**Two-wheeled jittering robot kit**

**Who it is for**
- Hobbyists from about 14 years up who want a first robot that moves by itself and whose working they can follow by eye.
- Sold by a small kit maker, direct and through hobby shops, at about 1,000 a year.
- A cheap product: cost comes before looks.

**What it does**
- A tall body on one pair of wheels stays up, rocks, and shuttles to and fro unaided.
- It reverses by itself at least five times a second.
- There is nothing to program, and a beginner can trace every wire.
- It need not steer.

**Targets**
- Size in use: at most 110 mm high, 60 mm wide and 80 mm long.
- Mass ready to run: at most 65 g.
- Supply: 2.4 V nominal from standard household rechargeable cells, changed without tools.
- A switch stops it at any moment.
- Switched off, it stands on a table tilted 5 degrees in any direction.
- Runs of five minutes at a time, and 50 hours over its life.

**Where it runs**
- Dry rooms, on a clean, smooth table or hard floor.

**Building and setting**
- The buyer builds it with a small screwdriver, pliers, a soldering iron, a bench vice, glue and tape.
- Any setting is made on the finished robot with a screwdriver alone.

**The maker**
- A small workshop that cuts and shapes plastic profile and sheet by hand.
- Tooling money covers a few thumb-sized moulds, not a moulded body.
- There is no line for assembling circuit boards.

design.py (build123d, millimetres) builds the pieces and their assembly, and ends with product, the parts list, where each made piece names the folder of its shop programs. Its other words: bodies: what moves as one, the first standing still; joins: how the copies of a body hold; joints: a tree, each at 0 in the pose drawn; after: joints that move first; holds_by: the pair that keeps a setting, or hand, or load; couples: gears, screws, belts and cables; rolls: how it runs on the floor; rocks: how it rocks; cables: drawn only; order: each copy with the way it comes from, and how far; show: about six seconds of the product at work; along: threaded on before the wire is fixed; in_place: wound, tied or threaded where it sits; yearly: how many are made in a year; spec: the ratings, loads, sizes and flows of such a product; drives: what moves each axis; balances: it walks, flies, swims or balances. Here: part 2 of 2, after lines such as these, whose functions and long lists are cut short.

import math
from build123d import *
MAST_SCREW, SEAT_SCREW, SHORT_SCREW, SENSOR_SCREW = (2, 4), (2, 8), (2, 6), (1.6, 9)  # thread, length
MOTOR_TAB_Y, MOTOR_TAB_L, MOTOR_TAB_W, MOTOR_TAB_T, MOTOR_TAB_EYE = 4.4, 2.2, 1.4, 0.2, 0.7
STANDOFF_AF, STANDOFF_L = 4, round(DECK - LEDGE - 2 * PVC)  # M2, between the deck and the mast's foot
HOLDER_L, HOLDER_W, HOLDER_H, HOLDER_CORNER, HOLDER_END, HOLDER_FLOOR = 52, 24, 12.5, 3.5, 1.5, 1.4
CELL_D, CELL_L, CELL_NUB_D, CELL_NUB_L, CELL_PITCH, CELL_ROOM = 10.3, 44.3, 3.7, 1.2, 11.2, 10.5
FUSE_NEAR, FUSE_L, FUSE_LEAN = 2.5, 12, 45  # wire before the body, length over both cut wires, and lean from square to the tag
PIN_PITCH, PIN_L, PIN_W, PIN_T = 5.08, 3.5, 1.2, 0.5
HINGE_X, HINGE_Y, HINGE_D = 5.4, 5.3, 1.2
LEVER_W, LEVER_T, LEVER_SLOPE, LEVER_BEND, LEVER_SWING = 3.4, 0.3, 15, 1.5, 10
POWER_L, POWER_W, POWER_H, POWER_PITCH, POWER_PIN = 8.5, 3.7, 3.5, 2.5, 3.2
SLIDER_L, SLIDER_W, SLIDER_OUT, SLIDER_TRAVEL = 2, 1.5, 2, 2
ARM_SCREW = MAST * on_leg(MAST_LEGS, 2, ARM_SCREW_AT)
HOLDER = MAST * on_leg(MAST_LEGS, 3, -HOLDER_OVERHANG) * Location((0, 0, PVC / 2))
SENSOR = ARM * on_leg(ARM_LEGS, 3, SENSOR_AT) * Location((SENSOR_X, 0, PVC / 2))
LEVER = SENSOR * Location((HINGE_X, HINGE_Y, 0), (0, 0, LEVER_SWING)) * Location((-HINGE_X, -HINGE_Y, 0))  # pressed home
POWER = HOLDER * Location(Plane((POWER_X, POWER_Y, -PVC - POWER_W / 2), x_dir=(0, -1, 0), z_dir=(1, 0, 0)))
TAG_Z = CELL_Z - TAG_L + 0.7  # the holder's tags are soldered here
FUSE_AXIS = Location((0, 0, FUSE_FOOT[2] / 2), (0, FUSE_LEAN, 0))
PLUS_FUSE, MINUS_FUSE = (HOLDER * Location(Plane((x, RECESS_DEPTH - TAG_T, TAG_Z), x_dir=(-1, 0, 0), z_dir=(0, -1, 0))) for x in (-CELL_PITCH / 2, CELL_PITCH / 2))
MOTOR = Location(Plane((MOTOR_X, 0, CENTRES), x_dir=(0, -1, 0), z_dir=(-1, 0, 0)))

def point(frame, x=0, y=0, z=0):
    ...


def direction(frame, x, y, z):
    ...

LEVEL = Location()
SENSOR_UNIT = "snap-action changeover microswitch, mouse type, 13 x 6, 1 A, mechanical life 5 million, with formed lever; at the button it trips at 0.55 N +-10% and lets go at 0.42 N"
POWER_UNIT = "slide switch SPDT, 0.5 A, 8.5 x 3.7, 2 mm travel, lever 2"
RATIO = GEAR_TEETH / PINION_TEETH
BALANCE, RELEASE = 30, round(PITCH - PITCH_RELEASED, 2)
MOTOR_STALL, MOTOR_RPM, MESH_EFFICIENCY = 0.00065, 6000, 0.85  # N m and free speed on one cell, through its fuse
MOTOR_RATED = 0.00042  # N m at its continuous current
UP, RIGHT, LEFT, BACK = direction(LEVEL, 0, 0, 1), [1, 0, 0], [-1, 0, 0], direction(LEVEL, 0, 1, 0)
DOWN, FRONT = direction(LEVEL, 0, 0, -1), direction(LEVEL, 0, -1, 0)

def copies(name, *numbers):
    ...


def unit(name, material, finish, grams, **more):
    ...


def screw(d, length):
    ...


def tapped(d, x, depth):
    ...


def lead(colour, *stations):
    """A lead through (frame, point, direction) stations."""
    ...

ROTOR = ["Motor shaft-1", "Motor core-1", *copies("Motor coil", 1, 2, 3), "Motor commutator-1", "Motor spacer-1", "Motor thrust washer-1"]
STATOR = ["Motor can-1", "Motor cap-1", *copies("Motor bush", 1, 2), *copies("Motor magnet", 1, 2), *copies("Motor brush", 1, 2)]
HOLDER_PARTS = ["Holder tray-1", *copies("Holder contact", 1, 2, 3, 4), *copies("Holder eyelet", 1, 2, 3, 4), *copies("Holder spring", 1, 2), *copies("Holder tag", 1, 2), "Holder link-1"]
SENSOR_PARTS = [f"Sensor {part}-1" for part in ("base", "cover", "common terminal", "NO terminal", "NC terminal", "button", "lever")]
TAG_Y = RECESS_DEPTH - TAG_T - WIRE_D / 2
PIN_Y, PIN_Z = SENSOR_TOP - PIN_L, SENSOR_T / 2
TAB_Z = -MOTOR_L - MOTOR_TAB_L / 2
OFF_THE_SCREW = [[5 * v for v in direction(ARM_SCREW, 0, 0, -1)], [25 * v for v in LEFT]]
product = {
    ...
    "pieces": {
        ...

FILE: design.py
        "Fuse": unit("axial fuse 1 A, fast-acting, 2.4 x 7.1, at most 0.15 ohm; opens within 5 s at 2 A", "PBT", "#3f7d52 plastic", 0.1),
        "Cell": {"bought": "CELL AAA", "finish": "#b4b6b3 paint", "grams": 13},  # NiMH, 1.2 V
        "Sensor base": unit(SENSOR_UNIT, "PBT", "#cfd2b8 plastic", 0.28),
        "Sensor cover": unit(SENSOR_UNIT, "PBT", "#30393c plastic", 0.15),
        "Sensor common terminal": unit(SENSOR_UNIT, "brass", "tin", 0.04),
        "Sensor NO terminal": unit(SENSOR_UNIT, "brass", "tin", 0.04),
        "Sensor NC terminal": unit(SENSOR_UNIT, "brass", "tin", 0.04),
        "Sensor button": unit(SENSOR_UNIT, "acetal (POM)", "red plastic", 0.01),
        "Sensor lever": unit(SENSOR_UNIT, "stainless spring steel 301", "blackened steel", 0.15),
        "Power switch": unit(POWER_UNIT, "steel", "zinc steel", 0.24),
        "Power slider": unit(POWER_UNIT, "acetal (POM)", "black plastic", 0.02),
        "Mast screw": screw(*MAST_SCREW),
        "Seat screw": screw(*SEAT_SCREW),
        "Short screw": screw(*SHORT_SCREW),
        "Sensor screw": screw(*SENSOR_SCREW),
        "Nut": {"bought": "ISO4032 M2", "finish": "nickel"},
        "Standoff": unit(f"hexagon standoff M2 x {STANDOFF_L}, female-female, {STANDOFF_AF} across flats, brass, nickel-plated", "brass", "nickel", 0.75, threads=[tapped(MAST_SCREW[0], 0, STANDOFF_L)]),
    },
    "bodies": {
        "frame": ["Chassis-1"],
        "wheels": ["Axle-1", "Gear-1", *copies("Pulley", 1, 2, 3, 4), *copies("Tyre", 1, 2, 3, 4), *copies("Fibre washer", 1, 2, 3, 4, 5, 6)],  # the washers are loose on the axle
        "rotor": [*ROTOR, "Pinion-1"],
        "feeler": ["Sensor lever-1", "Sensor button-1", "Foot-1"],  # the button slides in its cover
        "slider": ["Power slider-1"],
    },
    "joins": [
        ["Gear-1", "Axle-1", "press"],
        ["Pinion-1", "Motor shaft-1", "press"],
        *[[f"Pulley-{k}", "Axle-1", "press"] for k in (1, 2, 3, 4)],
        *[[f"Tyre-{k}", f"Pulley-{k}", "press"] for k in (1, 2, 3, 4)],  # stretched into their grooves
        ["Tape-1", "Motor can-1", "glue"],
        ["Tape-1", "Chassis-1", "glue"],
        ["Motor can-1", "Seat plate-2", "glue"],
        # PVC cement keeps what hangs on one screw from swivelling
        ["Seat plate-1", "Chassis-1", "glue"],
        ["Seat plate-2", "Seat plate-1", "glue"],
        ["Brace-1", "Mast-1", "glue"],
        ["Brace-1", "Sensor arm-1", "glue"],
        ["Foot-1", "Sensor lever-1", "glue"],
        ["Power switch-1", "Mast-1", "glue"],
        *[[f"Fuse-{k}", f"Holder tag-{k}", "glue"] for k in (1, 2)],  # soldered
        *[[f"Cell-{k}", "Holder tray-1", "snap"] for k in (1, 2)],
    ],
    "joints": [
        {"name": "axle", "type": "hinge", "on": "frame", "moves": "wheels", "at": point(LEVEL), "axis": LEFT},
        {"name": "motor", "type": "hinge", "on": "frame", "moves": "rotor", "at": point(MOTOR), "axis": LEFT},
        {"name": "feeler", "type": "hinge", "on": "frame", "moves": "feeler", "at": point(SENSOR, HINGE_X, HINGE_Y, PIN_Z), "axis": direction(SENSOR, 0, 0, 1), "range": [-LEVER_SWING, 0], "holds_by": "load", "after": {"rock": -RELEASE}},
        {"name": "power", "type": "slide", "on": "frame", "moves": "slider", "at": point(POWER, 0, 0, POWER_H), "axis": direction(POWER, 1, 0, 0), "range": [0, SLIDER_TRAVEL], "holds_by": ["Power slider-1", "Power switch-1"]},
    ],
    "couples": [{"follows": "motor", "drive": "axle", "ratio": -RATIO, "between": ["Pinion-1", "Gear-1"]}],
    "drives": [{"joint": "axle", "by": ["Motor can-1", "Motor shaft-1"], "rated": round(MOTOR_RATED * RATIO * MESH_EFFICIENCY, 5), "peak": round(MOTOR_STALL * RATIO * MESH_EFFICIENCY, 5), "speed": round(6 * MOTOR_RPM / RATIO), "brake": False}],
    "rolls": {"along": [0, 1, 0], "wheels": [["axle", tyre] for tyre in copies("Tyre", 1, 2, 3, 4)], "driven_by": "axle"},
    "rocks": {"axis": LEFT, "centre": point(LEVEL), "range": [-BALANCE, 0]},
    "balances": True,  # it has no controller, and leans on its feeler as it shuttles
    # Rails: +1.2 V and -1.2 V about the holder's link, one for each NiMH cell; 0.38 A at stall, 0.31 A RMS in runs of some minutes; leads of 0.14 mm2, soldered.
    # Tap > power switch (0.5 A; it stops the drive) > motor's rear tab. Motor's front tab > feeler switch, common (1 A).
    # Feeler released: NC > fuse > plus tag, and the wheels run away from the foot. Feeler pressed: NO > fuse > minus tag, and they run toward it.
    # The button is 3.9 from the lever's hinge and the ball 8.6, so the feeler trips at 0.25 N on the foot and lets go at 0.19 N.
    # The foot slides fore and aft all the time, so little friction is left to resist the lever's stroke across.
    "cables": [
        lead("black",  # tap to power switch
             (HOLDER, (-CELL_PITCH / 2, HOLDER_L - TAG_Y, TAG_Z), (0, 0.55, -1)),
             (HOLDER, (-5.9, 52.6, -1.1), (-0.1, -0.4, -1)),
             (HOLDER, (-6.3, 46, -4.9), (0, -1, 0.15)),
             (HOLDER, (-4, 35, -2.6), (0.25, -1, 0)),
             (POWER, (-POWER_PITCH, 0, -POWER_PIN), (0, 0, 1))),
        lead("red",  # power switch to motor
             (POWER, (0, 0, -POWER_PIN), (1, 0, -0.55)),
             (HOLDER, (1, 23.5, -2.8), (0.25, -1, 0)),
             (HOLDER, (4.6, 16, -2.8), (0.45, -1, 0)),
             (LEVEL, (10.4, 20.3, 31), (0.2, -0.25, -1)),
             (LEVEL, (10.9, 17, 18.5), (0, -0.35, -1)),
             (LEVEL, (8.6, 10, 8.8), (-0.55, -1, -0.05)),
             (MOTOR, (-MOTOR_TAB_Y, -MOTOR_TAB_W / 2, TAB_Z), (0.7, 1, 0.45))),
        lead("black",  # motor to feeler switch, common
             (MOTOR, (MOTOR_TAB_Y, 0, TAB_Z - 0.5), (-1, 0.35, -0.7)),
             (LEVEL, (7.3, 1.2, 16.4), (-0.15, 1, 0.65)),
             (LEVEL, (-1.8, 7.7, 18.4), (-1, 0.5, -0.1)),
             (LEVEL, (-11.2, 13.6, 20.5), (-0.7, 1, 0.35)),
             (LEVEL, (-11, 21.5, 23), (0.7, 1, 0.1)),
             (LEVEL, (-1, 27.5, 21.1), (1, 0.45, -0.45)),
             (SENSOR, (4.6, -6, -2.7), (0.3, 0.1, 1)),
             (SENSOR, (PIN_PITCH, PIN_Y + 0.7, PIN_Z - PIN_W / 2), (0.3, 0.55, 1))),
        lead("red",  # plus fuse to feeler switch, NC
             (PLUS_FUSE * FUSE_AXIS, (0, 0, FUSE_L), (0.5, 0.9, 0.2)),
             (LEVEL, (-12.6, 17.8, 31.2), (-0.25, 1, -0.25)),
             (LEVEL, (-10.6, 27.3, 26.3), (0.9, 1, -0.8)),
             (LEVEL, (0, 28.7, 23.6), (1, 0.1, -0.15)),
             (SENSOR, (4.9, -10.2, -2.2), (-0.05, 0.25, 1)),
             (SENSOR, (0.5, -7.1, 3.3), (-1, 0.3, 0.2)),
             (SENSOR, (PIN_T / 2 - PIN_PITCH, PIN_Y + 0.3, PIN_Z), (-1, 0.5, -0.1))),
        lead("black",  # minus fuse to feeler switch, NO
             (MINUS_FUSE * FUSE_AXIS, (0, 0, FUSE_L), (0.95, 0.4, 0.45)),
             (LEVEL, (-8.5, 12.5, 30.3), (-1, 0.5, 0.25)),
             (LEVEL, (-11.3, 18.3, 32.3), (-0.3, 1, -0.2)),
             (LEVEL, (-9.4, 26.2, 26.1), (0.9, 0.95, -1)),
             (LEVEL, (0.1, 27.9, 22.3), (1, 0.3, -0.25)),
             (SENSOR, (4.8, -8.1, -0.2), (-0.25, 0.4, 1)),
             (SENSOR, (PIN_T / 2, PIN_Y + 0.8, PIN_Z + PIN_W / 2), (-1, 0.5, 0.1))),
    ],
    "order": [
        {"put": ["Chassis-1"]},
        {"put": ["Seat screw-1"], "from": DOWN, "travel": 20},
        {"put": ["Seat plate-1"], "from": UP, "travel": 10},
        {"put": ["Seat plate-2"], "from": UP, "travel": 10},
        {"put": ["Nut-1"], "from": UP, "travel": 10},
        {"put": ["Standoff-1"], "from": DOWN, "travel": 15},
        {"put": ["Mast screw-1"], "from": UP, "travel": 20},
        {"group": "motor", "steps": [{"put": STATOR + ROTOR}, {"put": ["Pinion-1"], "from": LEFT, "travel": 10}]},
        {"put": ["@motor"], "from": UP, "travel": 20},
        {"put": ["Tape-1"], "in_place": "wound"},
        {"group": "axle", "steps": [
            {"put": ["Axle-1"]},
            {"put": ["Gear-1"], "from": LEFT, "travel": 20},
            *[step for k in (1, 2) for step in ({"put": [f"Pulley-{k}"], "from": LEFT, "travel": 15}, {"put": [f"Tyre-{k}"], "from": LEFT, "travel": 10})],
            *[{"put": [f"Fibre washer-{k}"], "from": RIGHT, "travel": 45} for k in (2, 1)]]},
        {"put": ["@axle"], "from": LEFT, "travel": 45},
        *[{"put": [f"Fibre washer-{k}"], "from": RIGHT, "travel": 15} for k in (3, 4, 5, 6)],
        *[step for k in (3, 4) for step in ({"put": [f"Pulley-{k}"], "from": RIGHT, "travel": 15}, {"put": [f"Tyre-{k}"], "from": RIGHT, "travel": 10})],
        {"group": "feeler arm", "steps": [
            {"put": ["Sensor arm-1"]},
            {"put": SENSOR_PARTS, "from": direction(SENSOR, 0, 0, 1), "travel": 15},
            {"put": ["Nut plate-1"], "from": RIGHT, "travel": 20},
            {"put": copies("Sensor screw", 1, 2), "from": direction(SENSOR, 0, 0, 1), "travel": 15},
            {"put": ["Foot-1"], "from": direction(LEVER, 0, 1, 0), "travel": 10}]},
        {"group": "mast", "steps": [
            {"put": ["Mast-1"]},
            # The screw lines up brace and arm; their nut is held from the open side of the loop while the screw is driven from the front
            {"put": ["Short screw-1"], "from": direction(ARM_SCREW, 0, 0, 1), "travel": 10},
            {"put": ["Brace-1"], "from": direction(ARM_SCREW, 0, 0, -1), "travel": 10},
            {"put": ["@feeler arm"], "path": OFF_THE_SCREW},
            {"put": ["Nut-2"], "path": OFF_THE_SCREW},
            {"put": HOLDER_PARTS, "from": direction(HOLDER, 0, 0, 1), "travel": 20},
            {"put": copies("Short screw", 2, 3), "from": direction(HOLDER, 0, 0, 1), "travel": 20},
            {"put": copies("Nut", 3, 4), "from": direction(HOLDER, 0, 0, -1), "travel": 6},
            {"put": ["Power switch-1", "Power slider-1"], "from": direction(HOLDER, 0, 0, -1), "travel": 10}]},
        {"put": ["@mast"], "from": BACK, "travel": 30},
        {"put": ["Mast screw-2"], "from": DOWN, "travel": 10},
        {"put": copies("Fuse", 1, 2), "from": direction(HOLDER, 0, -1, 0), "travel": 6},
        # Each cell is pinched in against the back of the holder, so the mast takes no force
        {"put": ["Cell-1"], "from": direction(HOLDER, 0.3, 0, 1), "travel": 15},
        {"put": ["Cell-2"], "from": direction(HOLDER, -0.2, 0, 1), "travel": 15},
    ],
    "show": [
        *[{"move": move, "seconds": 0.5} for _ in range(5) for move in ({"axle": 120, "rock": -RELEASE, "feeler": -LEVER_SWING}, {"axle": 0, "rock": 0, "feeler": 0})],
        {"move": {"power": SLIDER_TRAVEL}, "seconds": 0.5},
        {"move": {"power": 0}, "seconds": 0.5},
    ],
    "spec": {"grams": 58, "volts": 2.4},
}
